Subject: Six-axis motion simulation platform for car simulators

We build driving simulators and need a six-axis motion simulation platform that carries a complete car. The first goes into a customer's test hall; after that we expect to take 20 a year.

The load is 3,000 kg including our wheel pans, its centre of gravity up to 0.7 m above the deck, wheelbase up to 2.4 m, track up to 1.5 m. The deck must be at least 2.5 x 1.9 m, with eight or more M16 fixing points. The car rolls on from a bridge, so the lowered deck may be at most 1.4 m above the floor.

From mid-height, one motion at a time, we need surge and sway of ±450 mm, heave of ±280 mm, roll and pitch of ±18° and yaw of ±25°. Around mid-travel we want 0.6 m/s in surge and sway, 0.5 m/s in heave, 30°/s in rotation, and 0.5 g of heave from rest. It should run 10,000 hours before a major overhaul.

The platform stands on a 3.0 x 2.6 m slab that takes M20 anchors. It may weigh 2,200 kg empty, and the hall's hoist lifts 1,000 kg. The only supply is three-phase 400 V at 125 A, for at most 66 kW of motors. The hall is dusty, with some drips from the cars.

We build the drive and control cabinet; everything going to it must unplug at the platform. If power fails, the deck must stay where it is. We put up the fence. Please include a hand control for setting up and an emergency stop to ISO 13850 at the operator's place, 2.6 m from the platform's centre, its button 0.9 to 1.2 m above the floor. People will lean on it; allow 300 N sideways.

We understand that you have a general machine shop with fabrication and finishing, and outside suppliers for castings, forgings, extrusions, mouldings, gears, springs, heat treatment and plating.

**Design reasoning**

**Six motions under a low deck**

Stacked axes come to mind first: two slides, a lift and a tilting frame. But each of them adds its height under a deck that must come down to 1.4 m, and the lowest drive carries all the others.

Six legs between a base and a deck share the load instead. I set the feet in three pairs 540 mm apart, 1,275 mm from the centre, and the heads in pairs 280 mm apart at 680 mm. Each leg spans 851 mm in plan. It works between 1,335 and 1,935 mm from joint to joint, which is 600 mm of stroke.

A motor in line with its screw would add its 468 mm and save only the 80 mm belt box. The shortest leg would be 1,723 mm and the lowest deck about 1.69 m. So the motor lies beside the barrel, driving through a belt. The lowered deck is then at 1,225 mm. Mid-height is 1,541 mm, where a leg measures 1,592 mm.

**What a leg must push, and how fast**

Car and deck together are 3.6 t. At mid-height each leg bears 3,600 x 9.81 / (6 x 0.845) = 7 kN. Tilted and displaced, with the load 0.7 m up, I estimate from 8 kN of pull to 20 kN of push.

Heave at 0.5 m/s needs 0.5 x 0.845 = 423 mm/s along the leg, surge at 0.6 m/s about 313. At 30°/s a head joint, 694 mm out, moves at 364 mm/s. I design for 500 mm/s.

The supply allows six motors of 11 kW: 70 N m at 1,500 rpm. A screw of 20 mm lead would reach 500 mm/s at that speed, but gives only 18.7 kN rated, under the worst load. With 10 mm lead and 85% efficiency, 70 N m gives 37 kN. The price is 3,000 rpm, so motor and drive must allow field weakening.

The other price is inertia. Rotor, pulleys and screw have about 0.033 kg m². Half a g of heave takes 86 N m to spin them and 20 N m to lift the load, 106 N m in all. The drive limit is 150 N m in push, which is 80 kN, and 130 N m in pull, which is 69 kN.

The belt is 8M pitch and 50 mm wide, on two pulleys of 44 teeth. At 150 N m it pulls 150 / 0.056 = 2.7 kN, and it is bought for 3.5 kN. Gears would need an oil-tight case on a swinging leg. Centres of 184 mm leave 16.5 mm between motor and cylinder, where the belt's tension screw sits.

**Inside the cylinder**

A matched pair of 31308 taper roller bearings takes the thrust. Retracted, about 660 mm of screw stands free beyond the nut, so its tip carries an acetal guide that runs inside the hollow rod. The rod is C45 tube, 70 mm outside and 50 mm inside, hard chromed, in a bronze bush.

In push the nut's flange bears directly on the steel rod flange; in pull, eight screws hold it through the piston. The piston is of aluminium, which lets a magnet's field reach the stroke switches in the barrel wall. Two acetal keys in barrel slots take the screw's torque. A wiper, seals and a sintered breather keep dust out.

**Stopping a leg that runs away**

A spring-applied brake of 150 N m in each motor holds 94 kN without power. From 500 mm/s a leg runs 30 mm in the 60 ms before the brake bites, then 17 mm while 150 N m takes out 1.6 kJ. With the load driving it I estimate 61 mm inward. The slow-down switch leaves 121 mm before the inner buffer and 97 mm before the outer. Cut-off switches are the second trip; the rubber buffers are for slow contact only.

**Joints that swing and still carry the leg**

Each leg has a cardan joint at both ends and a swivel under the head, so that no pose twists it. Ball joints are simpler, but few combine ±30° with this pull and no play. Each cardan has a milled block, two crossing pins and four needle cups. Axial needle bearings take the force along the pin in the base or deck yoke.

The cross pin is 25 mm thick. With 20 kN shared by two ears on a lever of 14.8 mm it sees 97 MPa; at 80 kN it sees 386 MPa, before any local rise at its grease ports. It is therefore 16MnCr5, case hardened. It passes through the main pin, leaving walls of only 4.2 mm there. The swivel's taper bearings are rated at 100 kN in push and 73 kN in pull, which sets the drive's lower limit in pull.

**A shallow deck and an open base**

The deck is 2,800 x 2,200 mm: a welded grid of 100 x 60 mm box section under 4 mm sheet. Three 20 mm pads lie inside the grid, directly under the sheet, so the head yokes sit 40 mm up into its depth. Twelve M16 blocks are welded into grid corners.

On a level deck a wheel bears 7.4 kN. With the car in place, the worst one stands 0.98 m out from the front pad. If two tubes share it equally, they see about 115 MPa, and 170 MPa at 0.5 g, against the 235 MPa of S235. As the car rolls on over the deck's end the lever is 1.18 m, which gives about 140 MPa. These sums leave out the 4 mm sheet, which a wheel crosses between the tubes over bays 440 mm wide. It has to be worked out too, and thickened or given wheel tracks if it yields.

The base is 20 mm plate, about 2.68 x 2.34 m. Its triangular opening saves some 150 kg. Twelve anchors hold it, one within 200 mm of each foot.

**Making twenty sets a year**

- Base and deck are laser-cut plate and sawn tube, welded. Yoke holes are drilled after welding, so that distortion doesn't move them.
- Yokes are milled from 42CrMo4, those on the rods after turning, and belt boxes from 6061 plate. At 120 boxes a year castings are possible, but every working face would still be machined.
- Barrels are one extruded 6063 profile, about 100 m a year. Bore, tie-rod holes, key slots and switch slots all run its full length, as extrusion requires.
- Pins, bearing caps and rings are turned. Pulleys are cut from toothed bar.
- Motors, screws, bearings, belts, seals and enclosures are bought.

**Leads from six swinging legs**

Motor cables hang in a loop outside the feet and lie on the base, the longer ones in coils. The leads from the legs end in two die-cast boxes, one for power and one for signals, with four lever-locked sockets facing out over the base's edge. The hand control stows on the base. The emergency stop stands on its own anchored post.

**Assembly and service**

The base is anchored first, then the legs are pinned on and propped, then the deck is lowered and screwed down from above. The motor pulley has no lower rim, so a motor lifts out of its belt. Changing a belt is slower: the leg is slung, and the belt box, which ties it to its foot, is dropped. The deck is propped for both jobs, as a motor takes its brake with it and a leg without its box bears nothing.

**Check against the brief**

- Payload: drives met, 37 kN rated against an estimated 20, and brakes too, with 94 kN while the belts are whole. The deck isn't shown to bear it: at 18° of roll a lower wheel bears 9.1 kN, which makes about 210 MPa at 0.5 g, close to yield. Its strength when tilted, its stiffness and its weld fatigue are to be calculated, the tubes made heavier where they fall short, and the deck then tested.
- Deck size and fixing points: met, 2.8 x 2.2 m and twelve M16.
- Lowest deck: 1,225 mm as drawn, to be checked with the screw brakes. At 1.4 m the joints are 1,204 mm apart in height and a leg measures √(1,204² + 851²) = 1,474 mm, so it may grow by 139 mm at most.
- Travel: met by the legs as drawn, one motion at a time, and to be worked out again once the screw brakes lengthen them: surge ±540 mm, sway -550 to +615, heave -315 to +390, roll -25° to +21°, pitch ±21°, yaw ±29°. These limits can't be combined.
- Speeds around mid-travel: met, with 423 of 500 mm/s along the leg at most, if the motor supplier confirms field weakening. Near the workspace's edge the legs are held to 100 mm/s.
- 0.5 g of heave: to be tested; it takes 106 of 150 N m by calculation.
- Life: to be tested. For the screw, (75 / 12)³ million turns at 300 rpm is 13,500 h at a mean 12 kN, if its supplier confirms the 75 kN rating.
- Slab: size met, 2.68 x 2.34 m on 3.0 x 2.6 m, with 22 mm holes for the M20 anchors; the pull on these, and what the slab can hold, must be settled before release.
- Mass: to be checked with the screw brakes, longer legs and a stronger deck, for which some 200 kg are left. The working estimate without them is 1,850 kg; adding up the pieces gives nearly 2,000. The heaviest lift is the deck, about 600 kg, which meets the hoist's 1,000.
- Supply: motor power met, six times 11 kW is 66 kW. The 125 A aren't shown: that power is about 95 A before losses, power factor, fans and the 24 V supply. Add these up with your cabinet's drives, and cap their joint power if the sum is too high. The short peaks of a 0.5 g heave draw more and are to be tested.
- Holding without power: missed, since the brakes hold through the belts, and a torn belt would let its leg drop. With whole belts they hold 94 kN against 20 at rest; a leg at full speed first runs on by up to 61 mm. Before release each screw needs a spring-applied brake of its own, able to catch a moving leg, and, for the safety controller to notice, the second encoder. The model that follows has neither on the screw. The brake's size and seat, and how much longer the leg becomes, have to be worked out.
- Unplugging: met, four sockets.
- Hand control: met, with a stop button and an enabling switch of its own.
- Emergency stop: height met, button at 1,054 mm; place met if the floor there, beyond the slab, takes four M12 anchors; about 70 MPa in the post at 300 N. The plastic enclosure under that load, and ISO 13850 together with your cabinet, are to be tested.
- Dust and drips: to be tested. The motor fans face upward, and at mid-height the two at the back lie partly outside the deck's edge, where drips would fall into them. So each fan has a flat hood of 2 mm aluminium, on four spacers 26.5 mm above its guard. It reaches 45 mm past the motor on the upper side: with the leg leaning 58°, the most its foot joint may in the workspace, a drip gets 43 mm in under the edge. The three sides away from the cylinder leave the air 159 cm², and the guard's opening has 145. The hood has room: at 18° of tilt from mid-height its highest corner lies 202 mm below the plane of the head joints and the deck's tubes 36 mm above it, 238 mm in all, of which 70 must stay free.

The weak spots are my own trades. The main pin's cross hole is the joint's most stressed place, and its notch and fatigue stresses are still to be calculated before release. The swivel has only about 5% in hand at the pull limit, and none if the screw's efficiency is 90% instead of 85, so the drive's limit in pull must come down. The front pad, taken as a simple strip, reaches yield if both its legs push at the drive's limit; it must become thicker or get ribs. No mechanical stop guards against bad combinations of strokes, so your cabinet's safety controller must read the second encoders and drop the brakes at the workspace's edge.

design.py (build123d, millimetres) builds the pieces and their assembly, and ends with product, the parts list, where each made piece names the folder of its shop programs. Its other words: bodies: what moves as one, the first standing still; joins: how the copies of a body hold; joints: a tree, each at 0 in the pose drawn; loops: pins that close a linkage; couples: gears, screws, belts and cables; cables: drawn only; order: each copy with the way it comes from, and how far; show: about six seconds of the product at work; carries: the load of its use; yearly: how many are made in a year; spec: the ratings, loads, sizes and flows of such a product; drives: what moves each axis; tools: tool points with their payload; unit: two parts of one bought reducer or screw; tolerances: datums, sizes and fits that matter, by piece. Part 1 of 4:

FILE: design.py
"""Six-axis motion simulation platform: six folded servo cylinders between a flat base and a deck."""

import math

from build123d import *


# ---------------------------------------------------------------- sizes
# A turned outline is a list of corners: (diameter, z), or (diameter, z, chamfer).

# Hexapod
LEG_LENGTH = 1500  # from cross to cross, as it stands
RETRACT, EXTEND = 165, 435  # 600 of stroke
FOOT_RADIUS, FOOT_SPACING = 1275, 540
HEAD_RADIUS, HEAD_SPACING = 680, 280
CORNERS = (0, 120, 240)
WORKING_HEIGHT = 110  # the deck works so far above the pose as it stands
SWING_LIMIT, MOTOR_CLEARANCE = 25, 70  # the workspace ends where a cardan pin has swung so far, or the deck comes so near to a motor

# Metric coarse threads: pitch, tap drill, clearance hole, counterbore
PITCH = {4: 0.7, 5: 0.8, 6: 1, 8: 1.25, 10: 1.5, 12: 1.75, 16: 2}
CORE = {4: 3.3, 5: 4.2, 6: 5, 8: 6.8, 10: 8.5, 12: 10.2, 16: 14}
CLEAR = {4: 4.5, 5: 5.5, 6: 6.6, 8: 9, 10: 11, 12: 13.5}
CBORE = {4: 8, 5: 10, 6: 11, 8: 15, 10: 18}
SINK = {10: 22.4, 12: 26.9}  # heads to ISO 10642
LEAD_IN = 0.5
EDGE_BREAK = 0.5  # on the cut edges that a hand or a cable meets
NIPPLE_THREAD, NIPPLE_LENGTH, NIPPLE_TAP, NIPPLE_FLATS, NIPPLE_HIGH = 6, 6, 8, 7, 3  # flush grease nipple DIN 3405 A M6

# Base
BASE_THICK = 20
BASE_SIDE, BASE_END, BASE_OPENING = 980, 1355, 430  # from the centre to a long side, a short side and the opening
BASE_CORNER, OPENING_CORNER = 60, 70
ANCHOR_D, ANCHOR_Y, ANCHOR_X = 22, -920, (-780, -260, 260, 780)  # for the site's M20 floor anchors

# Deck
DECK_X, DECK_Y, DECK_SHEET = 2800, 2200, 4
TUBE_W, TUBE_H = 100, 60
BEAM_SECTION, RIB_SECTION = (6, 9), (4, 8)  # wall and corner radius
RIB_LONG, RIB_SHORT, RIB_PITCH = 460, 320, 540  # the grid under the plate
PAD_THICK, VENT_D = 20, 6
ACCESS_D = 30
LOAD_BLOCK, LOAD_BLOCK_HIGH, LOAD_HOLE_D = 50, 40, 18  # the payload or its wheel pans bolt with M16 to blocks in the grid

# Cardan joints. The main pin lies in the leg's yoke, the cross pin in that of the base or the deck. Both slide into the block by hand, and a screw locks each.
CARDAN_SWING = 30  # each pin, either way from where it stands; the forks pass each other with both pins at their ends
YOKE_HEIGHT, THROAT = 76, 64  # from the cross to the flange's face, and to the floor of the fork
FLANGE_X, FLANGE_Y, FLANGE_CORNER, FLANGE_BOLTS = 140, 100, 12, (92, 74)
PILOT_D, PILOT_HIGH, PILOT_PLAY = 25, 6, 0.05
EAR_IN, EAR_OUT, EAR_R, EAR_CORNER, ROD_EAR_CORNER, EAR_ROOT = 35, 59, 23, 2, 4, 4
HEEL, HEEL_Z = 6, -28  # below its eye a deck yoke's ear is so much thicker: it takes over half of the leg's force sideways
JOURNAL_D, PIN_LENGTH, PIN_PLAY = 25, 104, 0.02
CUP_D, CUP_SEAT, CUP_LENGTH, LUBE_D = 34, 33.97, 19, 3
CAP_D, CAP_PITCH, CAP_LENGTH, CAP_THREAD = 36, 1.5, 8, 6  # M36 x 1.5; the cap pushes its cup home and sets the end float
CAP_HOLE_D, CAP_HOLE_DEEP, CAP_HOLE_SPACING = 5, 4, 22
EAR_BORE = [(CUP_SEAT, EAR_IN), (CUP_SEAT, EAR_OUT - CAP_THREAD - 2.5), (CAP_D - CAP_PITCH, EAR_OUT - CAP_THREAD - 2.5), (CAP_D - CAP_PITCH, EAR_OUT - CAP_THREAD), (CAP_D, EAR_OUT - CAP_THREAD), (CAP_D, EAR_OUT)]
CAP_OUTSIDE = [(CAP_D, 0, 1), (CAP_D, CAP_LENGTH, 1)]
BLOCK_WIDE, BLOCK_HIGH, BLOCK_CHAMFER = 2 * EAR_IN - 1, 52, 2
BLOCK_BORE = CUP_D - 0.1  # bored H6; the main pin is as thick as will pass an ear, and bears over the block's whole width
AXIAL_BEARING = (JOURNAL_D, 42, 3)  # AXK 2542 on a washer AS 2542: one at each side of the block takes the force along the cross pin
RACEWAY = (JOURNAL_D, 42, 3)  # LS 2542, between the needles and the ear: it bridges the rim of the cup
AXIAL_SHIM = (30, 42, 0.3)  # DIN 988, behind each bearing: picked from 0.1 to 0.5 at assembly, for an end play under 0.1
AXIAL_SEAT, AXIAL_SEAT_D = EAR_IN - RACEWAY[2] - AXIAL_BEARING[2] - AXIAL_SHIM[2] - PIN_PLAY, AXIAL_BEARING[1] + 0.5
AXIAL_SEAL, AXIAL_SEAL_D, AXIAL_SEAL_DEEP = (RACEWAY[1], 1.5), 44.5, 1.8  # bore and cord; it lies in the mouth of the seat and runs on the raceway's rim
PIN_WAY_D, PIN_WAY_DEEP, PIN_PORT_D, PIN_PORT_Z = 4, 22.5, 2, 31  # the cross pin leads grease from each cap's nipple to the axial needles
PIN_SCREW_X, PIN_SCREW_Y, PIN_SCREW_LENGTH, DOG_D, DOG_LENGTH, PIN_GROOVE_D = 19, 23.5, 10, 4, 3, 31  # ISO 4028 M6: one in either groove of the main pin, one on the cross pin
PIN_SCREW_RISE, PIN_SPOT_D, PIN_SPOT_AT = 20, 10, 34  # the second rises from a spot face, so that its key passes the leg's ear
PIN_GROOVES = [(side * PIN_SCREW_X - DOG_D / 2 - 0.1, DOG_D + 0.2) for side in (1, -1)]  # z, width
MAIN_PIN_D, MAIN_PIN_SHOULDER, MAIN_PIN_HOLE, MAIN_PIN_ROOT, CROSS_PIN_D = BLOCK_BORE - PIN_PLAY, EAR_IN - 1, JOURNAL_D + 0.5, 0.8, JOURNAL_D - PIN_PLAY
CROSS_PIN_OUTSIDE = [(CROSS_PIN_D, -PIN_LENGTH / 2, 1.5), (CROSS_PIN_D, PIN_LENGTH / 2, 1.5)]
MAIN_PIN_OUTSIDE = [CROSS_PIN_OUTSIDE[0], (CROSS_PIN_D, -MAIN_PIN_SHOULDER), (MAIN_PIN_D, -MAIN_PIN_SHOULDER, LEAD_IN), (MAIN_PIN_D, MAIN_PIN_SHOULDER, LEAD_IN), (CROSS_PIN_D, MAIN_PIN_SHOULDER), CROSS_PIN_OUTSIDE[1]]

# Belt box and motor plate. A leg has z along it from the foot cross, and x toward its motor.
MOTOR_X, MOTOR_TRAVEL = 184, 6  # centres of an HTD 720-8M belt on 44 teeth
BOX_BACK, BOX_FRONT, BOX_WIDE, BOX_HIGH, BOX_CORNER = -92, 290, 200, 80, 10
BOX_FLOOR, BOX_POCKET = 18, 134
BOX_BOLTS = [(x, side * y) for x, y in ((-72, 82), (50, 84), (275, 45)) for side in (1, -1)]
BOX_BOLT_SINK = 16
DOWEL_D, DOWEL_LENGTH, DOWEL_DEEP, DOWEL_PLAY, DOWELS = 8, 24, 14, 0.05, [(-79, 0), (277, 0)]
WINDOW_D, WINDOW_X, WINDOW_Z, WINDOW_COVER, WINDOW_SCREWS, WINDOW_SHEET = 25, 92, 42, (46, 62), 46, 2
PLATE_THICK, PLATE_BORE, PLATE_OPENING, PLATE_RECESS = 22, 118, 130, 5
PLATE_SINK = 11
TEE_HEAD, TEE_LENGTH, TEE_THREAD = (12, 26, 8), 50, 30  # DIN 261 M12: the motor's bolts slide in pockets that keep them from turning
TEE_POCKET, TEE_POCKET_CORNER, TEE_SINK = (TEE_HEAD[0] + MOTOR_TRAVEL + 4, TEE_HEAD[1] + 0.5), 3, 9

# Servo motor, 200 frame: pilot 180, four M12 on a 215 circle, shaft 42 shortened to order
MOTOR_SIDE, MOTOR_CHAMFER, MOTOR_LENGTH = 200, 17, 468
MOTOR_PILOT, MOTOR_PILOT_HIGH, MOTOR_BOLTS, MOTOR_FLANGE = 180, 4, 152, 18
MOTOR_NOOK, MOTOR_NOOK_HIGH = 42, 62
MOTOR_GROOVES, NOOK_GROOVES = (-60, -36, -12, 12, 36, 60), (-51, -40, 40, 51)
SHAFT_D, SHAFT_SHOULDER, SHAFT_LENGTH = 42, 2, 72
STATOR_D, ROTOR_D, STATOR_Z, STATOR_LENGTH = 170, 110, 55, 200
REAR_SHIELD_Z, BRAKE_Z, SAFETY_ENCODER_Z, ENCODER_Z, FAN_Z = 280, 296, 352, 370, 418
BRAKE_D = 165  # spring-applied, with two discs
SAFETY_ENCODER_D, SAFETY_ENCODER_SHAFT = 80, 30
SHIELD_Z, SEAM = 84, 1  # where the flange's end shield meets the ribbed housing
TERMINAL_Z, TERMINAL_LENGTH, TERMINAL_WIDE, TERMINAL_HIGH = 118, 185, 124, 62
LUG_Z, LUG_REACH, LUG_THICK, LUG_SCREW_X, LUG_SCREWS = 162, 146, 6, 62, 58
SOCKETS = {"fan": (30, 425), "encoder": (45, 362), "safety encoder": (-30, 345)}  # y and z on the motor's outer face
SOCKET_D = {"fan": 18, "encoder": 24, "safety encoder": 24}  # the fan's mains plug fits no other socket
SOCKET_HIGH, PLUG_AXIS, PLUG_REACH, PLUG_FLUTES = 14, 32, 36, 12
GLAND_OUT, GLAND_LENGTH, SPARE_GLANDS = 23, 34, 80
GUARD_HIGH, GUARD_GRILLE, GUARD_SCREWS, GUARD_SINK = 12, 7, 170, 5.5
GUARD_OPENING, GRILLE_SCREWS = 136, 156
FAN_HUB, FAN_LEAD_D, DUCT_D, DUCT_SPACING = 60, 4, 24, 144
HOOD_SHEET, HOOD_REACH, HOOD_WIDE, HOOD_CORNER, HOOD_SPACER = 2, 145, 240, 10, (9, 32)  # flat, against drips; it reaches out on the motor's upper side, +x. The spacers stand in the guard's counterbores
HOOD_Z = MOTOR_LENGTH + GUARD_HIGH - GUARD_SINK + HOOD_SPACER[1]

# Belt drive: HTD 8M, 50 wide. A belt is changed with the deck propped and the belt box dropped from its plate
TEETH, BELT_PITCH, BELT_WIDE, BELT_BACK = 44, 8, 50, 2.6
PULLEY_D, PULLEY_WIDE = 110.7, 52
GROOVE_R, GROOVE_DEEP, GROOVE_TIP = 2.65, 3.6, 1  # the round groove H8M of ISO 13050
BELT_TOOTH_R, BELT_TOOTH_HIGH = 2.55, 3.4
PULLEY_RECESS, PULLEY_RECESS_DEEP = 56, 5
RIM_D, RIM_THICK, RIM_BOSS = 120, 3, PULLEY_RECESS_DEEP + 0.2  # the boss clamps the pulley, the rim stays clear
MOTOR_KEY, SCREW_KEY = (12, 8, 40, 5), (10, 8, 32, 5)  # DIN 6885: width, height, length, depth in the shaft
KEYWAY_DEEP = 3.3
NUT_ROOM_D, NUT_ROOM_DEEP, COLLAR_LENGTH = 62, 11, 24  # the screw's lock nut reaches into its pulley
SCREW_END_D = 35
PULLEY_OUTSIDE = [(PULLEY_D, 0), (PULLEY_D, PULLEY_WIDE)]
MOTOR_PULLEY_BORE = [(PULLEY_RECESS, 0, LEAD_IN), (PULLEY_RECESS, PULLEY_RECESS_DEEP), (SHAFT_D, PULLEY_RECESS_DEEP, LEAD_IN), (SHAFT_D, PULLEY_WIDE, 1)]
SCREW_PULLEY_BORE = [*MOTOR_PULLEY_BORE[:2], (SCREW_END_D, PULLEY_RECESS_DEEP, LEAD_IN), (SCREW_END_D, PULLEY_WIDE - NUT_ROOM_DEEP, LEAD_IN), (NUT_ROOM_D, PULLEY_WIDE - NUT_ROOM_DEEP), (NUT_ROOM_D, PULLEY_WIDE, LEAD_IN)]
COLLAR_OUTSIDE = [(RIM_D, 0, LEAD_IN), (RIM_D, RIM_THICK, LEAD_IN), (PULLEY_RECESS, RIM_THICK), (PULLEY_RECESS, COLLAR_LENGTH, 1)]
COLLAR_BORE = [(SHAFT_D + 0.2, 0, LEAD_IN), (SHAFT_D + 0.2, COLLAR_LENGTH, LEAD_IN)]
END_FLANGE_OUTSIDE = [*COLLAR_OUTSIDE[:2], (PULLEY_RECESS - 0.15, RIM_THICK), (PULLEY_RECESS - 0.15, RIM_THICK + RIM_BOSS, LEAD_IN)]
MOTOR_WASHER_OUTSIDE = [(END_FLANGE_OUTSIDE[-1][0], 0, LEAD_IN), END_FLANGE_OUTSIDE[-1]]  # no rim, so that the motor lifts out of its belt

# Barrel
BARREL_SIDE, BARREL_CHAMFER, BARREL_LENGTH, BARREL_BORE = 135, 14, 850, 115  # cylinder profile, its bore calibrated to H11
TIE_SPACING, TIE_LENGTH = 100, BARREL_LENGTH + 45
GUIDE_SLOT_WIDE, GUIDE_SLOT_TO = 20.2, 61.4  # one under each grease plug for the piston's keys; a third lets the air pass the piston
# The switches' slots lie in the barrel's underside, away from motor and drips, and outside the cap seals. The cut-off switches lie nearest the magnet
SWITCH_SLOT, SWITCH_SLOTS, SWITCH_LENGTH = 6.4, (-30, -39, 39, 30), 30
SLOT_COVER_THICK, SLOT_COVER_LENGTH, SLOT_COVER_Z = 1.5, 550, 70  # over the two long leads
LINE_AT, LINE_WIDE, LINE_DEEP = 47, 2, 0.8
GREASE_Z = 425
BREATHER_Z, BREATHER_D, BREATHER_PITCH, BREATHER_FLATS, BREATHER_LENGTH = 24, 16, 1.5, 19, 7  # it passes the 2 l/s that the rod pumps
GREASE_PITCH, GREASE_PLUG = 1.5, 8  # DIN 906 M12 x 1.5
SPLITTER_Z, SPLITTER_SCREWS, SPLITTER_TAP, SPLITTER_SIZE = 42, 36, 9.5, (12, 100, 24)  # on the bearing housing, under the slots
SPIGOT_D = BARREL_BORE - 0.4
ORING_BORE, ORING_CORD, ORING_WIDE, ORING_DEEP = 125, 2, 2.7, 1.55

# Thrust bearings: a matched pair of steep taper roller bearings 31308, face to face between two shaft seals
# Heights are measured from the housing's face on the motor plate. A taper roller bearing to ISO 355 is (bore, outside, overall width, width of the cone).
THRUST_BEARING, THRUST_NUT, SHAFT_SEAL = (40, 90, 25.25, 23), (40, 58, 14), (50, 62, 7)
CONE_SETBACK = THRUST_BEARING[2] - THRUST_BEARING[3]  # the screw's collar and the sleeve reach so far into the outer rings
SHAFT_NUT_PITCH = 1.5
HOUSING_HIGH, HOUSING_SPIGOT, HOUSING_SPIGOT_D = 56, 4, PLATE_BORE - 0.15
THRUST_LOW, CAGE_ROOM_D, CAGE_ROOM, SEAL_LIP_D, SEAL_LIP, NUT_WELL_D = -8, 78, 3, 54, 2, 66
THRUST_TOP = THRUST_LOW + 2 * THRUST_BEARING[2]
SEAL_TOP = THRUST_TOP + CAGE_ROOM + SHAFT_SEAL[2]
HOUSING_BORE = [
    (THRUST_BEARING[1], -HOUSING_SPIGOT, 1), (THRUST_BEARING[1], THRUST_TOP), (CAGE_ROOM_D, THRUST_TOP), (CAGE_ROOM_D, THRUST_TOP + CAGE_ROOM), (SHAFT_SEAL[1], THRUST_TOP + CAGE_ROOM, LEAD_IN), (SHAFT_SEAL[1], SEAL_TOP),
    (SEAL_LIP_D, SEAL_TOP), (SEAL_LIP_D, SEAL_TOP + SEAL_LIP), (NUT_WELL_D, SEAL_TOP + SEAL_LIP), (NUT_WELL_D, HOUSING_HIGH + HOUSING_SPIGOT, LEAD_IN)]
HOUSING_SWING = 176
HOUSING_OUTSIDE = [(HOUSING_SPIGOT_D, -HOUSING_SPIGOT, LEAD_IN), (HOUSING_SPIGOT_D, 0), (HOUSING_SWING, 0), (HOUSING_SWING, HOUSING_HIGH), (SPIGOT_D, HOUSING_HIGH), (SPIGOT_D, HOUSING_HIGH + HOUSING_SPIGOT, 1)]
COVER_D, COVER_GAP, COVER_BOLTS, COVER_SCREWS, COVER_SINK, COVER_TAP = 117, 1, 103, 12, 6.5, 13  # it centres on the outer ring and clamps both, and stays clear of the housing
COVER_SEAT = SEAL_LIP + SHAFT_SEAL[2] + CAGE_ROOM
COVER_THICK = COVER_SEAT - THRUST_LOW - HOUSING_SPIGOT - COVER_GAP
COVER_OUTSIDE = [(COVER_D, 0, LEAD_IN), (COVER_D, COVER_THICK, LEAD_IN)]
COVER_BORE = [
    (SEAL_LIP_D, 0, LEAD_IN), (SEAL_LIP_D, SEAL_LIP), (SHAFT_SEAL[1], SEAL_LIP), (SHAFT_SEAL[1], COVER_SEAT - CAGE_ROOM, LEAD_IN), (CAGE_ROOM_D, COVER_SEAT - CAGE_ROOM), (CAGE_ROOM_D, COVER_SEAT),
    (THRUST_BEARING[1], COVER_SEAT), (THRUST_BEARING[1], COVER_THICK, LEAD_IN)]
SLEEVE_LENGTH = CONE_SETBACK + COVER_SEAT + 1  # the lock nut stands clear of the cover, where spanner and key reach it
SLEEVE_OUTSIDE = [(SHAFT_SEAL[0], 0, 1), (SHAFT_SEAL[0], SLEEVE_LENGTH, 1)]
SLEEVE_BORE = [(THRUST_BEARING[0] + 0.04, 0, LEAD_IN), (THRUST_BEARING[0] + 0.04, SLEEVE_LENGTH, LEAD_IN)]
JACK_Z, JACK_DEEP = 20, 13  # a spanner reaches the tension screw between housing and motor

# Past each end of the stroke: the cut-off switch, a free run in which the brake stops the leg, then the buffer
SLOW_DOWN, CUT_OFF = 45, 2  # the inner switches drop the brakes if a leg runs on past them at over 100 mm/s; the outer ones always do
RUN_IN, RUN_OUT = 74, 50  # the free runs: the load drives a leg inward
BUFFER_D, BUFFER_BORE, BUFFER_THICK, BUFFER_SQUEEZE = 104, 81, 12, 5  # 90 Shore A; fully squeezed it fills 88% of the room between rod and barrel

# Ball screw 40 x 10 with a flanged nut to DIN 69051, its flange toward the rod
SCREW_D, LEAD = 40, 10
NUT_D, NUT_LENGTH, NUT_FLANGE_D, NUT_FLANGE, NUT_BOLTS = 63, 90, 93, 14, 78
NUT_BOLT_ANGLES = (45, 75, 105, 135, 225, 255, 285, 315)
NUT_PORT, NUT_PORT_PITCH, NUT_PORT_DEEP, NUT_NIPPLE_FLATS, NUT_NIPPLE_ROOM = 8, 1, 10, 9, 15  # the standard's M8 x 1 in the flange's rim, turned toward a grease plug
TIP_D, TIP_NECK, TIP_GUIDE_LENGTH = 20, 2, 14
TIP_LENGTH = TIP_GUIDE_LENGTH + 0.3

# Piston and rod. The rod's steel flange stands on the nut's; the piston round them is of aluminium, which lets the magnet's field reach the switches.
ROD_D, ROD_BORE, ROD_LENGTH, ROD_PLAY = 70, 50, 808, 0.06
ROD_THREAD, ROD_THREAD_LENGTH, SWIVEL_THREAD, SWIVEL_THREAD_DEEP, FINE_PITCH = 60, 22, 60, 43, 2  # M60 x 2
ROD_FLATS, ROD_FLAT_LENGTH, ROD_FLAT_Z = 65, 16, ROD_LENGTH - 12  # for a spanner; they stay outside the wiper over the stroke
RELIEF_WIDE, RELIEF_DEEP = 5, 1.5
ROD_FLANGE_THICK, ROD_FLANGE_NECK, ROD_FLANGE_HIGH = 12, 68, ROD_THREAD_LENGTH + 1
ROD_VENT_D, ROD_VENT_WIDE, ROD_VENT_DEEP = 6, 10, 2.5  # the rod's bore breathes into the barrel
ROD_FLANGE_OUTSIDE = [(NUT_FLANGE_D, 0, LEAD_IN), (NUT_FLANGE_D, ROD_FLANGE_THICK, LEAD_IN), (ROD_FLANGE_NECK, ROD_FLANGE_THICK), (ROD_FLANGE_NECK, ROD_FLANGE_HIGH, LEAD_IN)]
ROD_FLANGE_BORE = [(NUT_D, 0, LEAD_IN), (NUT_D, ROD_VENT_DEEP), (ROD_THREAD, ROD_VENT_DEEP), (ROD_THREAD, ROD_FLANGE_HIGH, LEAD_IN)]
PISTON_D, PISTON_LENGTH, PISTON_RECESS_D, PISTON_MOUTH, PISTON_SINK = 113.6, 90, NUT_FLANGE_D + 0.1, 67, 19
PISTON_SEAT = PISTON_LENGTH - NUT_FLANGE - ROD_FLANGE_THICK
BAND_Z, BAND_WIDE, BAND_THICK, BAND_D = (3, 79.5), 8, 1.5, 114.6
MAGNET_Z, MAGNET_WIDE, MAGNET_ROOT, MAGNET_D = 13, 8, 103, 113
GUIDE_KEY_Z, GUIDE_KEY_LENGTH, GUIDE_KEY_WIDE, GUIDE_KEY_CORNER, GUIDE_KEY_SEAT, GUIDE_KEY_THICK, GUIDE_KEY_SCREWS = 42.5, 38, 20, 3.5, 50, 11, 20
GUIDE_KEY_SIZE, GUIDE_KEY_SINK, GUIDE_KEY_TAP = (GUIDE_KEY_LENGTH - 0.3, GUIDE_KEY_WIDE - 0.1), 5.5, 12
PISTON_OUTSIDE = [(PISTON_D, 0, 1), (PISTON_D, PISTON_LENGTH, 1)]
PISTON_GROOVES = [*((BAND_D - 2 * BAND_THICK, z, BAND_WIDE + 0.2) for z in BAND_Z), (MAGNET_ROOT, MAGNET_Z, MAGNET_WIDE + 0.2)]  # root, z, width
PISTON_BORE = [(PISTON_MOUTH, 0, LEAD_IN), (PISTON_MOUTH, PISTON_SINK), (NUT_D, PISTON_SINK), (NUT_D, PISTON_SEAT, 1), (PISTON_RECESS_D, PISTON_SEAT), (PISTON_RECESS_D, PISTON_LENGTH, LEAD_IN)]
ROD_OUTSIDE = [(ROD_THREAD, 0, 1.5), (ROD_THREAD, ROD_THREAD_LENGTH), (ROD_D - ROD_PLAY, ROD_THREAD_LENGTH, 1), (ROD_D - ROD_PLAY, ROD_LENGTH, 1)]
ROD_INSIDE = [(ROD_BORE, 0, 1), (ROD_BORE, ROD_LENGTH - SWIVEL_THREAD_DEEP - 6), (SWIVEL_THREAD - FINE_PITCH, ROD_LENGTH - SWIVEL_THREAD_DEEP - 6), (SWIVEL_THREAD - FINE_PITCH, ROD_LENGTH - SWIVEL_THREAD_DEEP), (SWIVEL_THREAD, ROD_LENGTH - SWIVEL_THREAD_DEEP), (SWIVEL_THREAD, ROD_LENGTH, LEAD_IN)]
TIP_GUIDE_OUTSIDE = [(ROD_BORE - 0.6, 0, 1.5), (ROD_BORE - 0.6, TIP_GUIDE_LENGTH, 1.5)]
TIP_GUIDE_BORE = [(TIP_D + 0.2, 0, LEAD_IN), (TIP_D + 0.2, TIP_GUIDE_LENGTH, LEAD_IN)]
TIP_VENT_D, TIP_VENTS = 5, 37
TIP_WASHER = (9, 28, 3)  # ISO 7094 M8

# Front cap
FRONT_THICK, FRONT_SPIGOT, TIE_SINK, TIE_SINK_D = 30, 4, 14, 25
BUSH_D, BUSH_TOP = 80, 15
BUSH_LENGTH = BUSH_TOP + FRONT_SPIGOT
SEAL_D, SEAL_WIDE, WIPER_D, WIPER_WIDE, FRONT_LIP_BORE = 78, 8, 80, 5, 71
BUSH_OUTSIDE = [(BUSH_D + 0.08, 0, LEAD_IN), (BUSH_D + 0.08, BUSH_LENGTH, LEAD_IN)]
BUSH_BORE = [(ROD_D + 0.12, 0, 1), (ROD_D + 0.12, BUSH_LENGTH, LEAD_IN)]  # it closes by 0.06 when pressed in

# Swivel: steep taper roller bearings 31305 (push) and 32205 B (pull), packed with grease between a face seal and a sealing cap
# Both are pressed into the bare housing, which stands on its other end for that. The yoke's spindle then slides through their cones, and its nut clamps these on the spacer between them.
UPPER_TAPER, LOWER_TAPER, SWIVEL_NUT, SWIVEL_CAP_THICK = (25, 62, 18.25, 17), (25, 52, 19.25, 18), (25, 45, 17), 6.5
CONE_SEAT, UPPER_SEAT, LOWER_SEAT = UPPER_TAPER[0], UPPER_TAPER[1] - 0.04, LOWER_TAPER[1] - 0.04  # h6 and P7
SWIVEL_D, SWIVEL_HIGH, SWIVEL_SPIGOT, SWIVEL_GAP, SWIVEL_BORE, SWIVEL_CAGE_ROOM, CONE_SHOULDER = 96, 23, 50, 1, 43, 55, 43
SWIVEL_SEAL, SWIVEL_GROOVE, SWIVEL_GROOVE_DEEP = (72, 4), (73, 83), 2.3  # bore and cord; the ring is stretched on the groove's inner wall
LOCK_RING_D, LOCK_RING_THICK, SPANNER_D, SPANNER_DEEP = 90, 12, 6, 6
SWIVEL_OUTSIDE = [(SWIVEL_THREAD, -SWIVEL_SPIGOT, 1.5), (SWIVEL_THREAD, 0), (SWIVEL_D, 0, 1), (SWIVEL_D, SWIVEL_HIGH, 1)]
SWIVEL_INSIDE = [
    (LOWER_SEAT, -SWIVEL_SPIGOT, LEAD_IN), (LOWER_SEAT, -RELIEF_WIDE), (SWIVEL_BORE, -RELIEF_WIDE), (SWIVEL_BORE, SWIVEL_HIGH - UPPER_TAPER[2] - 2),
    (SWIVEL_CAGE_ROOM, SWIVEL_HIGH - UPPER_TAPER[2] - 2), (SWIVEL_CAGE_ROOM, SWIVEL_HIGH - UPPER_TAPER[2]), (UPPER_SEAT, SWIVEL_HIGH - UPPER_TAPER[2]), (UPPER_SEAT, SWIVEL_HIGH, LEAD_IN)]
SPACER_LENGTH = SWIVEL_HIGH + RELIEF_WIDE + LOWER_TAPER[2] - UPPER_TAPER[3] - LOWER_TAPER[3]  # from cone to cone, matched for a light preload
SPACER_D, SPACER_NECK_D, SPACER_NECK = SWIVEL_BORE - 1, 30, 4.5  # its rim centres it until the spindle comes, and its necks clear the cages
SPACER_OUTSIDE = [
    (SPACER_NECK_D, 0, 0.2), (SPACER_NECK_D, SPACER_NECK), (SPACER_D, SPACER_NECK, LEAD_IN),
    (SPACER_D, SPACER_LENGTH - SPACER_NECK, LEAD_IN), (SPACER_NECK_D, SPACER_LENGTH - SPACER_NECK), (SPACER_NECK_D, SPACER_LENGTH, 0.2)]
SPACER_BORE = [(CONE_SEAT + 0.2, 0, LEAD_IN), (CONE_SEAT + 0.2, SPACER_LENGTH, LEAD_IN)]
LOCK_RING_OUTSIDE = [(LOCK_RING_D, 0, 2), (LOCK_RING_D, LOCK_RING_THICK, 1)]
LOCK_RING_BORE = [(SWIVEL_THREAD, 0, LEAD_IN), (SWIVEL_THREAD, LOCK_RING_THICK, LEAD_IN)]
ROD_YOKE_FLOOR = 22  # it carries both ears on the upper cone
SPINDLE_ROOT, CONE_CORNER = 1.2, 1.5  # the spindle's fillet clears the corner of the 31305's bore
ROD_YOKE_FACE = -THROAT - ROD_YOKE_FLOOR  # this and the next three are measured from the head cross
SWIVEL_TOP = ROD_YOKE_FACE - SWIVEL_GAP
SWIVEL_BOTTOM = SWIVEL_TOP - SWIVEL_HIGH - RELIEF_WIDE - LOWER_TAPER[2]
SPINDLE_END = SWIVEL_BOTTOM - SWIVEL_NUT[2] - 0.75
SHOULDER_FOOT, ROD_YOKE_COLLAR, ROD_YOKE_SWING = 48, 102, 125
ROD_YOKE_OUTSIDE = [
    (CONE_SEAT, SPINDLE_END, 1), (CONE_SEAT, SWIVEL_TOP), (CONE_SHOULDER, SWIVEL_TOP), (SHOULDER_FOOT, ROD_YOKE_FACE),
    (ROD_YOKE_COLLAR, ROD_YOKE_FACE, 1), (ROD_YOKE_COLLAR, 6 - THROAT), (ROD_YOKE_SWING, -16), (ROD_YOKE_SWING, EAR_R)]

# Connector boxes on the base. Their sockets look out over its edge, where the cabinet's plugs are clear of the legs.
CASE_SIDE, CASE_HIGH, CASE_LID, CASE_WALL, CASE_CORNER = 180, 130, 20, 6, 5
CASE_POST, CASE_SCREWS, CASE_TAP, CASE_SINK = 18, 166, 12, 13
CASE_LUG, CASE_BOLTS = 30, 202
LID_GASKET, LID_GROOVE = (3, 3), (3.4, 2)  # width and height
ENTRY_WINDOW, ENTRY_Z, ENTRY_FLANGE, ENTRY_SCREWS = (120, 64), 58, (150, 82, 8), (136, 60)
PANEL_GASKET, PANEL_GAP = 1.5, 1.25  # as cut and as squeezed
# Bulkhead housings of size 24 B, each with a frame of six modules and two locking levers
BULKHEAD_WINDOW, BULKHEAD_Z, BULKHEAD_FLANGE, BULKHEAD_SCREWS = (112, 35), (36, 98), (144, 45, 8), (130, 32)
BULKHEAD_BODY, MODULE, MODULES, MODULE_BACK, MODULE_FRONT = (120, 43, 29), (14.65, 34), 6, 20, 24
LEVER_PIVOT, LEVER_GRIP, LEVER_WIDE, LEVER_THICK = (38, 18), (80, 36), 10, 2
EARTH_AT, EARTH_D, EARTH_BAR, EARTH_SEAL = (25, 0), 5, (16, 124, 10), (12, ORING_CORD)  # the paint is masked under the bar
EARTH_WAYS = [side * (14 + 7 * way) for side in (-1, 1) for way in range(7)]
CASE_HOLES = [(-CASE_BOLTS / 2, 0), (CASE_BOLTS / 2, 0), EARTH_AT]
POWER_BOX_AT, SIGNAL_BOX_AT = (0, 1260, 0), (487, 916, -60)  # x, y and turn

# Button station and emergency stop
STATION_AT, STATION_SIZE, STATION_WALL, STATION_LID = (-183, -575, -20), (115, 170, 58), 3, 4
STOP_AT, STOP_SIZE, STOP_SCREWS = (0, 2600, 90), (80, 80, 58), 60  # at the operator's place behind the cabinet, outside the fence, its button upward
POST_SIDE, POST_SECTION, POST_LENGTH = 40, (4, 8), 950
POST_FOOT, POST_FOOT_THICK, POST_FOOT_CORNER, POST_ANCHORS, POST_ANCHOR_D = 300, 10, 20, 240, 14  # for the site's M12 floor anchors
POST_HEAD_THICK, POST_HEAD_HOLE, GROMMET_HOLE, GROMMET_Z = 4, 26, 12, 50  # the lead runs down inside the post
BUTTON_D, BUTTON_Y, BUTTON_PITCH, BUTTON_BODY, STOP_D, GLAND_D = 16, -58, 24, 26, 22, 16
POWER_D, LEAD_D, SWITCH_LEAD_D = 16, 7, 3

# Where the pieces of a leg lie along it
BOX_Z = YOKE_HEIGHT
PLATE_Z = BOX_Z + BOX_HIGH
HOUSING_Z = PLATE_Z + PLATE_THICK  # also the motor's flange
BARREL_Z = HOUSING_Z + HOUSING_HIGH
FRONT_Z = BARREL_Z + BARREL_LENGTH
BEARING_Z = HOUSING_Z + THRUST_LOW
COVER_Z = BEARING_Z - COVER_SEAT
SLEEVE_Z = BEARING_Z + CONE_SETBACK - SLEEVE_LENGTH
BUFFER_Z = BARREL_Z + HOUSING_SPIGOT
PISTON_Z = BUFFER_Z + BUFFER_THICK + RUN_IN + CUT_OFF + RETRACT
ROD_FLANGE_Z = PISTON_Z + PISTON_SEAT + NUT_FLANGE
NUT_Z = ROD_FLANGE_Z - NUT_LENGTH
ROD_Z = ROD_FLANGE_Z + ROD_FLANGE_HIGH - ROD_THREAD_LENGTH
PULLEY_Z = HOUSING_Z - SHAFT_SHOULDER - COLLAR_LENGTH - PULLEY_WIDE
WASHER_Z = PULLEY_Z + PULLEY_RECESS_DEEP - RIM_BOSS - RIM_THICK
SHAFT_END_Z = HOUSING_Z - SHAFT_LENGTH
SHOULDER_Z = PULLEY_Z + PULLEY_WIDE - NUT_ROOM_DEEP
TIP_Z = NUT_Z + NUT_LENGTH + EXTEND + CUT_OFF + RUN_OUT + BUFFER_SQUEEZE + TIP_NECK  # the nut stays on its track with the buffer fully squeezed
KEY_Z = SHAFT_END_Z + 2
SWITCH_AT = (-RETRACT - CUT_OFF, SLOW_DOWN - RETRACT, EXTEND - SLOW_DOWN, EXTEND + CUT_OFF)

UP = (Align.CENTER, Align.CENTER, Align.MIN)
DOWN = (Align.CENTER, Align.CENTER, Align.MAX)


# ---------------------------------------------------------------- the hexapod's frames
def turned(point, angle):
    return Vector(*point).rotate(Axis.Z, angle)


def frame(origin, x_dir, z_dir):
    return Plane(origin, x_dir=x_dir, z_dir=z_dir).location


FOOT_Z = BASE_THICK + YOKE_HEIGHT
PAIRS = [(corner, side) for corner in CORNERS for side in (1, -1)]
FEET = [turned((side * FOOT_SPACING / 2, FOOT_RADIUS, FOOT_Z), corner) for corner, side in PAIRS]
HEAD_PLAN = [turned((-side * HEAD_SPACING / 2, HEAD_RADIUS, FOOT_Z), corner - 60 * side) for corner, side in PAIRS]
RISE = math.sqrt(LEG_LENGTH**2 - (HEAD_PLAN[0] - FEET[0]).length ** 2)
HEADS = [point + Vector(0, 0, RISE) for point in HEAD_PLAN]
ALONG = [(head - foot).normalized() for foot, head in zip(FEET, HEADS)]
FOOT_LEAN = [turned((-1, 0, 0), corner) for corner, _ in PAIRS]
HEAD_LEAN = [turned((-side, 0, 0), corner - 60 * side) for corner, side in PAIRS]
FOOT_SWAY = [lean.cross(along).normalized() for lean, along in zip(FOOT_LEAN, ALONG)]
HEAD_SWAY = [lean.cross(along).normalized() for lean, along in zip(HEAD_LEAN, ALONG)]

LEGS = [frame(*axes) for axes in zip(FEET, FOOT_SWAY, ALONG)]
MOTORS = [leg * Pos(MOTOR_X, 0, HOUSING_Z) for leg in LEGS]
BASE_YOKES = [frame(foot, lean, (0, 0, 1)) for foot, lean in zip(FEET, FOOT_LEAN)]
FOOT_YOKES = [leg * Rot(180, 0, 0) for leg in LEGS]
ROD_YOKES = [frame(*axes) for axes in zip(HEADS, HEAD_SWAY, ALONG)]
DECK_YOKES = [frame(head, lean, (0, 0, -1)) for head, lean in zip(HEADS, HEAD_LEAN)]
FOOT_CROSSES = [frame(foot, sway * -side, lean.cross(sway)) for foot, lean, sway, (_, side) in zip(FEET, FOOT_LEAN, FOOT_SWAY, PAIRS)]
HEAD_CROSSES = [frame(head, -sway, sway.cross(lean)) for head, lean, sway in zip(HEADS, HEAD_LEAN, HEAD_SWAY)]
YOKES = BASE_YOKES + FOOT_YOKES + ROD_YOKES + DECK_YOKES
CROSSES = FOOT_CROSSES + HEAD_CROSSES

PAD_Z = FOOT_Z + RISE + YOKE_HEIGHT
SHEET_Z = PAD_Z + PAD_THICK
TUBE_Z = SHEET_Z - TUBE_H / 2
BEAM_Y = [(TUBE_W - DECK_Y) / 2 + bay * (RIB_LONG + TUBE_W) for bay in (1, 2, 3)]
BAY_Y = [y - (RIB_LONG + TUBE_W) / 2 for y in BEAM_Y]
BACK_BAY_Y = BEAM_Y[-1] + (RIB_SHORT + TUBE_W) / 2
RIB_X = [RIB_PITCH * k for k in (-1.5, -0.5, 0.5, 1.5)]
PAD_SIZE = (RIB_PITCH - TUBE_W, RIB_LONG)
PAD_AT = {"front": (0, BAY_Y[0]), "left": (-RIB_PITCH, BAY_Y[2]), "right": (RIB_PITCH, BAY_Y[2])}
LOAD_REACH = (TUBE_W + LOAD_BLOCK) / 2
LOAD_CORNERS = [(beam, side, rib) for beam, side in enumerate((-1, -1, 1)) for rib in range(4)]  # a block lies on that side of a beam, and outside a rib
LOAD_AT = [(RIB_X[rib] + math.copysign(LOAD_REACH, RIB_X[rib]), BEAM_Y[beam] + side * LOAD_REACH) for beam, side, rib in LOAD_CORNERS]
PAD_LEGS = {"front": (3, 4), "left": (1, 2), "right": (5, 0)}
CASES = [Pos(x, y, BASE_THICK) * Rot(0, 0, turn) for x, y, turn in (POWER_BOX_AT, SIGNAL_BOX_AT)]
STATION = Pos(*STATION_AT[:2], BASE_THICK) * Rot(0, 0, STATION_AT[2])
POST = Pos(*STOP_AT[:2], POST_FOOT_THICK) * Rot(0, 0, STOP_AT[2])
STOP = POST * Pos(0, 0, POST_LENGTH + POST_HEAD_THICK)


def grid(x_spacing, y_spacing):
    return [(x * x_spacing / 2, y * y_spacing / 2) for x, y in ((1, 1), (-1, 1), (-1, -1), (1, -1))]


def circle(diameter, count, start=0):
    return [tuple(turned((diameter / 2, 0, 0), start + 360 * k / count))[:2] for k in range(count)]


NUT_HOLES = [circle(NUT_BOLTS, 1, angle)[0] for angle in NUT_BOLT_ANGLES]
ROD_VENTS = circle(NUT_BOLTS, 2)
COVER_HOLES = circle(COVER_BOLTS, COVER_SCREWS, 180 / COVER_SCREWS)


def plan(place, points, about=(0, 0)):
    """Where points of a place lie when seen from above."""
    spots = [(place * Pos(*point)).position for point in points]
    return [(spot.X - about[0], spot.Y - about[1]) for spot in spots]


def pad_holes(which):
    """Pilot holes and screw holes of the two deck yokes on a pad."""
    yokes = [DECK_YOKES[leg] for leg in PAD_LEGS[which]]
    return [[spot for yoke in yokes for spot in plan(yoke, points, PAD_AT[which])] for points in ([(0, 0)], grid(*FLANGE_BOLTS))]


def beam_holes(side):
    """Pilot holes, yoke screws and box screws of a base beam, which lies as the front one does."""
    yokes = BASE_YOKES[3:5]
    boxes = [spot for case in CASES for spot in plan(Rot(0, 0, -120) * case, CASE_HOLES)][1:]
    return [*([spot for yoke in yokes for spot in plan(yoke, points)] for points in ([(0, 0)], grid(*FLANGE_BOLTS))), boxes if side else []]


# ---------------------------------------------------------------- sketches and cutters that pieces share
def chamfered(corners):
    """The (radius, z) points of a closed turned outline, with its chamfers."""
    points = [Vector(corner[0] / 2, corner[1]) for corner in corners]
    out = []
    for k, corner in enumerate(corners):
        here, neighbours = points[k], (points[k - 1], points[(k + 1) % len(points)])
        out += [here + (other - here).normalized() * corner[2] for other in neighbours] if len(corner) > 2 else [here]
    return [(point.X, point.Y) for point in out]


def half_section(outside, bore=None):
    """Half section on the XZ plane. Outside and bore both run upward; without a bore it is solid."""
    bore = bore or [(0, outside[0][1]), (0, outside[-1][1])]
    with BuildSketch(Plane.XZ) as section:
        Polygon(*chamfered([*outside, *bore[::-1]]), align=None)
    return section.sketch


def ring_section(bore, outside, width, z=0):
    return half_section([(outside, z), (outside, z + width)], [(bore, z), (bore, z + width)])


def bore_section(diameter, low, high, mouths=(LEAD_IN, LEAD_IN)):
    """Half section of a bore's cutter, with a lead-in at its lower and its upper mouth."""
    below = [(diameter + 2 * mouths[0], low)] if mouths[0] else []
    above = [(diameter + 2 * mouths[1], high)] if mouths[1] else []
    return half_section([*below, (diameter, low + mouths[0]), (diameter, high - mouths[1]), *above])


def cutter(section):
    with BuildPart() as tool:
        revolve(section, Axis.Z)
    return tool.part


def tapped(size, deep):
    """A blind tapped hole from z = 0 down, drilled three pitches deeper."""
    drilled = deep + math.ceil(3 * PITCH[size])
    return cutter(half_section([(CORE[size], -drilled), (CORE[size], -deep), (size, -deep), (size, 0)]))


def octagon(side, corner):
    """Corners of a square with its corners cut off."""
    a, b = side / 2, side / 2 - corner
    return [(a, -b), (a, b), (b, a), (-b, a), (-a, b), (-a, -b), (-b, -a), (b, -a)]


def face_at(origin, normal, x_dir=(0, 0, 1)):
    return Plane(origin, x_dir=x_dir, z_dir=normal)


def broad_faces(plate):
    """The underside and the top of a plate."""
    levels = plate.faces().filter_by(Plane.XY).sort_by(Axis.Z)
    return ShapeList([levels[0], levels[-1]])


def rims(faces):
    """The outer edges of these faces."""
    return [edge for face in faces for edge in face.outer_wire().edges()]


def is_seam(edge):
    """The plates of the base and of the deck are welded together along lines through the machine's middle."""
    return edge.geom_type == GeomType.LINE and abs((edge @ 0).cross(edge % 0).Z) < 1


# ---------------------------------------------------------------- base and deck
def base_outline():
    """The front third of the base, parted through the middle of its short sides."""
    half_end = (BASE_SIDE - BASE_END / 2) / math.cos(math.radians(30))
    with BuildSketch() as opening:
        RegularPolygon(2 * BASE_OPENING, 3, rotation=90)
        fillet(opening.vertices(), OPENING_CORNER)
    with BuildSketch() as beam:
        Polygon(*(tuple(turned((side * half_end, BASE_END, 0), corner))[:2] for corner, side in PAIRS), align=None)
        fillet(beam.vertices(), BASE_CORNER)
        add(opening.sketch, mode=Mode.SUBTRACT)
        Polygon((0, 0), *(tuple(turned((0, 2 * BASE_END, 0), corner))[:2] for corner in CORNERS[1:]), align=None, mode=Mode.INTERSECT)
        with Locations(*((x, ANCHOR_Y) for x in ANCHOR_X)):
            Circle(ANCHOR_D / 2, mode=Mode.SUBTRACT)
    return beam.sketch


def base_beam(side):
    pilots, bolts, boxes = beam_holes(side)
    with BuildPart() as beam:
        extrude(base_outline(), BASE_THICK)
        chamfer([edge for edge in broad_faces(beam).edges() if not is_seam(edge)], EDGE_BREAK)
        with Locations(*pilots):
            Hole(PILOT_D / 2)
        with Locations(*bolts):
            Hole(12 / 2)
        if boxes:
            with Locations(*boxes):
                Hole(8 / 2)
    return beam.part


def make_front_beam():
    return base_beam(False)


def make_side_beam():
    """The right beam, with the holes for the connector boxes; the left one is the same, turned over."""
    return base_beam(True)


def deck_tube(length, section, mitred=False):
    """Box section along x, with a vent in its underside. A mitred one has its long side toward -y, and its tips, the deck's corners, are broken."""
    wall, corner = section
    with BuildPart() as tube:
        with BuildSketch(Plane.YZ):
            RectangleRounded(TUBE_W, TUBE_H, corner)
            RectangleRounded(TUBE_W - 2 * wall, TUBE_H - 2 * wall, corner - wall, mode=Mode.SUBTRACT)
        extrude(amount=length / 2, both=True)
        if mitred:
            for side in (1, -1):
                split(bisect_by=face_at((side * (length - TUBE_W) / 2, 0, 0), (side, 1, 0)), keep=Keep.BOTTOM)
                split(bisect_by=face_at((side * (length / 2 - EDGE_BREAK), -TUBE_W / 2, 0), (side, -1, 0)), keep=Keep.BOTTOM)
        else:
            chamfer(rims(tube.faces().filter_by(Plane.YZ)), EDGE_BREAK)
        Cylinder(VENT_D / 2, TUBE_H, align=DOWN, mode=Mode.SUBTRACT)
    return tube.part


def make_long_edge_tube():
    return deck_tube(DECK_X, BEAM_SECTION, mitred=True)


def make_short_edge_tube():
    return deck_tube(DECK_Y, BEAM_SECTION, mitred=True)


def make_deck_beam():
    return deck_tube(DECK_X - 2 * TUBE_W, BEAM_SECTION)


def make_long_rib():
    return deck_tube(RIB_LONG, RIB_SECTION)


def make_short_rib():
    return deck_tube(RIB_SHORT, RIB_SECTION)


def deck_pad(which):
    pilots, bolts = pad_holes(which)
    with BuildPart() as pad:
        Box(*PAD_SIZE, PAD_THICK, align=UP)
        with Locations((0, 0, PAD_THICK)):
            with Locations(*pilots):
                Hole(PILOT_D / 2)
            with Locations(*bolts):
                CounterSinkHole(CLEAR[12] / 2, SINK[12] / 2, counter_sink_angle=90)
    return pad.part


def make_front_pad():
    return deck_pad("front")


def make_left_pad():
    return deck_pad("left")


def make_right_pad():
    return deck_pad("right")


def make_load_block():
    with BuildPart() as block:
        Box(LOAD_BLOCK, LOAD_BLOCK, LOAD_BLOCK_HIGH, align=DOWN)
        Hole(16 / 2)
    return block.part


def deck_plate_outline():
    """The right half of the deck; the left half is the same plate turned over."""
    with BuildSketch() as plate:
        Rectangle(DECK_X / 2, DECK_Y, align=(Align.MIN, Align.CENTER))
        with Locations(*(spot for leg in (4, 5, 0) for spot in plan(DECK_YOKES[leg], grid(*FLANGE_BOLTS)))):
            Circle(ACCESS_D / 2, mode=Mode.SUBTRACT)
        with Locations(*((x, y) for x, y in LOAD_AT if x > 0)):
            Circle(LOAD_HOLE_D / 2, mode=Mode.SUBTRACT)
    return plate.sketch


def make_deck_plate():
    with BuildPart() as plate:
        extrude(deck_plate_outline(), DECK_SHEET)
        chamfer([edge for edge in broad_faces(plate).edges() if not is_seam(edge)], EDGE_BREAK)
    return plate.part

# ---------------------------------------------------------------- cardan joints (origin at the cross, pins along x)
def fork(corner, heel=0):
    """Two ears with their root fillets, standing on a slab that ends at the yoke's face."""
    with BuildPart() as ears:
        with BuildSketch(Plane.XY.offset(-YOKE_HEIGHT)):
            RectangleRounded(FLANGE_X, FLANGE_Y, FLANGE_CORNER)
        extrude(amount=YOKE_HEIGHT - THROAT)
        with BuildSketch(Plane.XY.offset(-THROAT)):
            with GridLocations(EAR_IN + EAR_OUT + heel, 0, 2, 1):
                RectangleRounded(EAR_OUT + heel - EAR_IN, 2 * EAR_R, corner)
        extrude(amount=THROAT + EAR_R + 1)
        floor = ears.faces().filter_by(Plane.XY).sort_by(Axis.Z)[1]
        fillet([edge for wire in floor.inner_wires() for edge in wire.edges()], EAR_ROOT)
        with BuildSketch(Plane.YZ):
            Rectangle(4 * EAR_R, 2 * EAR_R, align=(Align.CENTER, Align.MIN))
            Circle(EAR_R, mode=Mode.SUBTRACT)
        extrude(amount=FLANGE_X, both=True, mode=Mode.SUBTRACT)
        if heel:
            with BuildSketch(Plane.XZ):
                with Locations((0, HEEL_Z + THROAT / 2)), GridLocations(2 * EAR_OUT + THROAT, 0, 2, 1):
                    RectangleRounded(THROAT, THROAT, EAR_ROOT)
            extrude(amount=FLANGE_Y, both=True, mode=Mode.SUBTRACT)
        with Locations(Rot(0, 90, 0), Rot(0, -90, 0)):
            add(cutter(half_section(EAR_BORE)), mode=Mode.SUBTRACT)
    return ears.part


def flange_yoke(hole, heel=0):
    with BuildPart() as yoke:
        add(fork(EAR_CORNER, heel))
        revolve(half_section([(PILOT_D - PILOT_PLAY, -YOKE_HEIGHT - PILOT_HIGH, LEAD_IN), (PILOT_D - PILOT_PLAY, -YOKE_HEIGHT)]), Axis.Z)
        with BuildSketch(Plane.XY.offset(-YOKE_HEIGHT)):
            with Locations(*grid(*FLANGE_BOLTS)):
                Circle(hole / 2)
        extrude(amount=YOKE_HEIGHT - THROAT, mode=Mode.SUBTRACT)
    return yoke.part


def make_flange_yoke():
    return flange_yoke(CLEAR[12])


def make_deck_yoke():
    return flange_yoke(12, HEEL)  # tapped: its screws come from above


def make_rod_yoke():
    with BuildPart() as yoke:
        add(fork(ROD_EAR_CORNER))
        with BuildSketch(Plane.XY.offset(-THROAT)):
            Circle(ROD_YOKE_SWING / 2)
        extrude(amount=SPINDLE_END + THROAT)
        revolve(half_section(ROD_YOKE_OUTSIDE[:-1] + [(ROD_YOKE_SWING, 2 * EAR_R)]), Axis.Z, mode=Mode.INTERSECT)
        shoulder = yoke.faces().filter_by(Plane.XY).sort_by(Axis.Z)[1]
        fillet(shoulder.inner_wires()[0].edges(), SPINDLE_ROOT)
    return yoke.part


CROSS_PIN_SCREW = Pos(0, PIN_SCREW_Y) * Rot(0, 90 - PIN_SCREW_RISE, 0)


def make_cross_block():
    half = BLOCK_WIDE / 2
    with BuildPart() as block:
        with BuildSketch():
            Polygon(*octagon(BLOCK_WIDE, BLOCK_CHAMFER), align=None)
        extrude(amount=BLOCK_HIGH / 2, both=True)
        with Locations(*(face_at((0, side * half, 0), (0, side, 0)) for side in (1, -1))):
            CounterBoreHole(AXIAL_SEAT_D / 2, AXIAL_SEAL_D / 2, AXIAL_SEAL_DEEP, half - AXIAL_SEAT)
        add(cutter(bore_section(BLOCK_BORE, -half, half, (0, LEAD_IN))), rotation=(0, 90, 0), mode=Mode.SUBTRACT)
        add(cutter(bore_section(JOURNAL_D, -AXIAL_SEAT, AXIAL_SEAT)), rotation=(-90, 0, 0), mode=Mode.SUBTRACT)
        with Locations((PIN_SCREW_X, 0, BLOCK_HIGH / 2)):
            Hole(6 / 2, half)
        with Locations(CROSS_PIN_SCREW * Pos(0, 0, PIN_SPOT_AT)):
            Cylinder(PIN_SPOT_D / 2, PIN_SPOT_D, align=UP, mode=Mode.SUBTRACT)
            Hole(6 / 2, PIN_SPOT_AT)
    return block.part


def make_main_pin():
    with BuildPart() as pin:
        revolve(half_section(MAIN_PIN_OUTSIDE), Axis.Z)
        fillet([shoulder.inner_wires()[0].edge() for shoulder in pin.faces().filter_by(Plane.XY).sort_by(Axis.Z)[1:3]], MAIN_PIN_ROOT)
        for z, wide in PIN_GROOVES:
            revolve(ring_section(PIN_GROOVE_D, CUP_D, wide, z), Axis.Z, mode=Mode.SUBTRACT)
        with Locations(Plane.XZ):
            Hole(MAIN_PIN_HOLE / 2)
    return pin.part


def make_cross_pin():
    """It slides through an open ear and the block. Its chamfer lifts the axial bearings and the main pin's hole into line."""
    with BuildPart() as pin:
        revolve(half_section(CROSS_PIN_OUTSIDE), Axis.Z)
        with Locations((0, 0, PIN_LENGTH / 2), Rot(180, 0, 0) * Pos(0, 0, PIN_LENGTH / 2)):
            Hole(PIN_WAY_D / 2, PIN_WAY_DEEP)
        with Locations(Plane.YZ), GridLocations(0, 2 * PIN_PORT_Z, 1, 2):
            Hole(PIN_PORT_D / 2)
    return pin.part


def make_bearing_cap():
    with BuildPart() as cap:
        revolve(half_section(CAP_OUTSIDE), Axis.Z)
        with Locations((0, 0, CAP_LENGTH)), GridLocations(CAP_HOLE_SPACING, 0, 2, 1):
            Hole(CAP_HOLE_D / 2, CAP_HOLE_DEEP)
        Hole(NIPPLE_THREAD / 2)
    return cap.part


def make_needle_cup():
    with BuildPart() as cup:
        revolve(half_section([(CUP_D, 0, 1), (CUP_D, CUP_LENGTH, LEAD_IN)]), Axis.Z)
        Cylinder((JOURNAL_D + PIN_PLAY) / 2, PIN_LENGTH / 2 - EAR_IN + 0.03, align=UP, mode=Mode.SUBTRACT)
        Hole(LUBE_D / 2)
    return cup.part


# ---------------------------------------------------------------- belt box
def box_outline():
    with BuildSketch() as outline:
        with Locations(((BOX_BACK + BOX_FRONT) / 2, 0)):
            RectangleRounded(BOX_FRONT - BOX_BACK, BOX_WIDE, BOX_CORNER)
    return outline.sketch


def make_belt_box():
    with BuildPart() as box:
        extrude(box_outline(), BOX_HIGH)
        chamfer(rims(broad_faces(box)), EDGE_BREAK)
        with BuildSketch(Plane.XY.offset(BOX_FLOOR)):
            with Locations((MOTOR_X / 2, 0)):
                SlotCenterToCenter(MOTOR_X, BOX_POCKET)
        extrude(amount=BOX_HIGH, mode=Mode.SUBTRACT)
        revolve(bore_section(PILOT_D, 0, BOX_FLOOR, (LEAD_IN, 0)), Axis.Z, mode=Mode.SUBTRACT)
        with Locations(*grid(*FLANGE_BOLTS)):
            Hole(12 / 2, BOX_FLOOR)
        with Locations(*(Pos(*spot) * Rot(180, 0, 0) for spot in BOX_BOLTS)):
            CounterSinkHole(CBORE[10] / 2, CBORE[10] / 2 + EDGE_BREAK, BOX_BOLT_SINK, counter_sink_angle=90)
            Hole(CLEAR[10] / 2)
        with Locations(*((*spot, BOX_HIGH) for spot in DOWELS)):
            Hole(DOWEL_D / 2, DOWEL_DEEP)
        with Locations(face_at((WINDOW_X, -BOX_WIDE / 2, WINDOW_Z), (0, -1, 0))):
            Hole(WINDOW_D / 2, BOX_WIDE / 2)
            with GridLocations(WINDOW_SCREWS, 0, 2, 1):
                add(tapped(4, 10), mode=Mode.SUBTRACT)
    return box.part


def window_cover_outline():
    with BuildSketch() as cover:
        RectangleRounded(*WINDOW_COVER[::-1], 3)
        with GridLocations(WINDOW_SCREWS, 0, 2, 1):
            Circle(CLEAR[4] / 2, mode=Mode.SUBTRACT)
    return cover.sketch


def make_window_cover():
    with BuildPart() as cover:
        extrude(window_cover_outline(), WINDOW_SHEET)
    return cover.part


def make_motor_plate():
    motor_bolts = [(MOTOR_X + x, y) for x, y in grid(MOTOR_BOLTS, MOTOR_BOLTS)]
    with BuildPart() as plate:
        extrude(box_outline(), PLATE_THICK)
        chamfer(rims(broad_faces(plate)), EDGE_BREAK)
        revolve(bore_section(PLATE_BORE, 0, PLATE_THICK, (0, LEAD_IN)), Axis.Z, mode=Mode.SUBTRACT)
        with BuildSketch(Plane.XY.offset(PLATE_THICK)):
            with Locations((MOTOR_X, 0)):
                SlotCenterToCenter(MOTOR_TRAVEL, MOTOR_PILOT + 0.2)
        extrude(amount=-PLATE_RECESS, mode=Mode.SUBTRACT)
        with BuildSketch():
            with Locations((MOTOR_X, 0)):
                SlotCenterToCenter(MOTOR_TRAVEL, PLATE_OPENING)
            with Locations(*motor_bolts):
                SlotCenterToCenter(MOTOR_TRAVEL, CLEAR[12])
        extrude(amount=PLATE_THICK, mode=Mode.SUBTRACT)
        with BuildSketch():
            with Locations(*motor_bolts):
                RectangleRounded(*TEE_POCKET, TEE_POCKET_CORNER)
        extrude(amount=TEE_SINK, mode=Mode.SUBTRACT)
        with Locations(*(Pos(*spot) * Rot(180, 0, 0) for spot in grid(TIE_SPACING, TIE_SPACING))):
            CounterBoreHole(CLEAR[10] / 2, CBORE[10] / 2, PLATE_SINK)
        with Locations(*BOX_BOLTS):
            Hole(10 / 2)
        with Locations(*DOWELS):
            Hole((DOWEL_D + DOWEL_PLAY) / 2, DOWEL_LENGTH - DOWEL_DEEP + 2)
    return plate.part
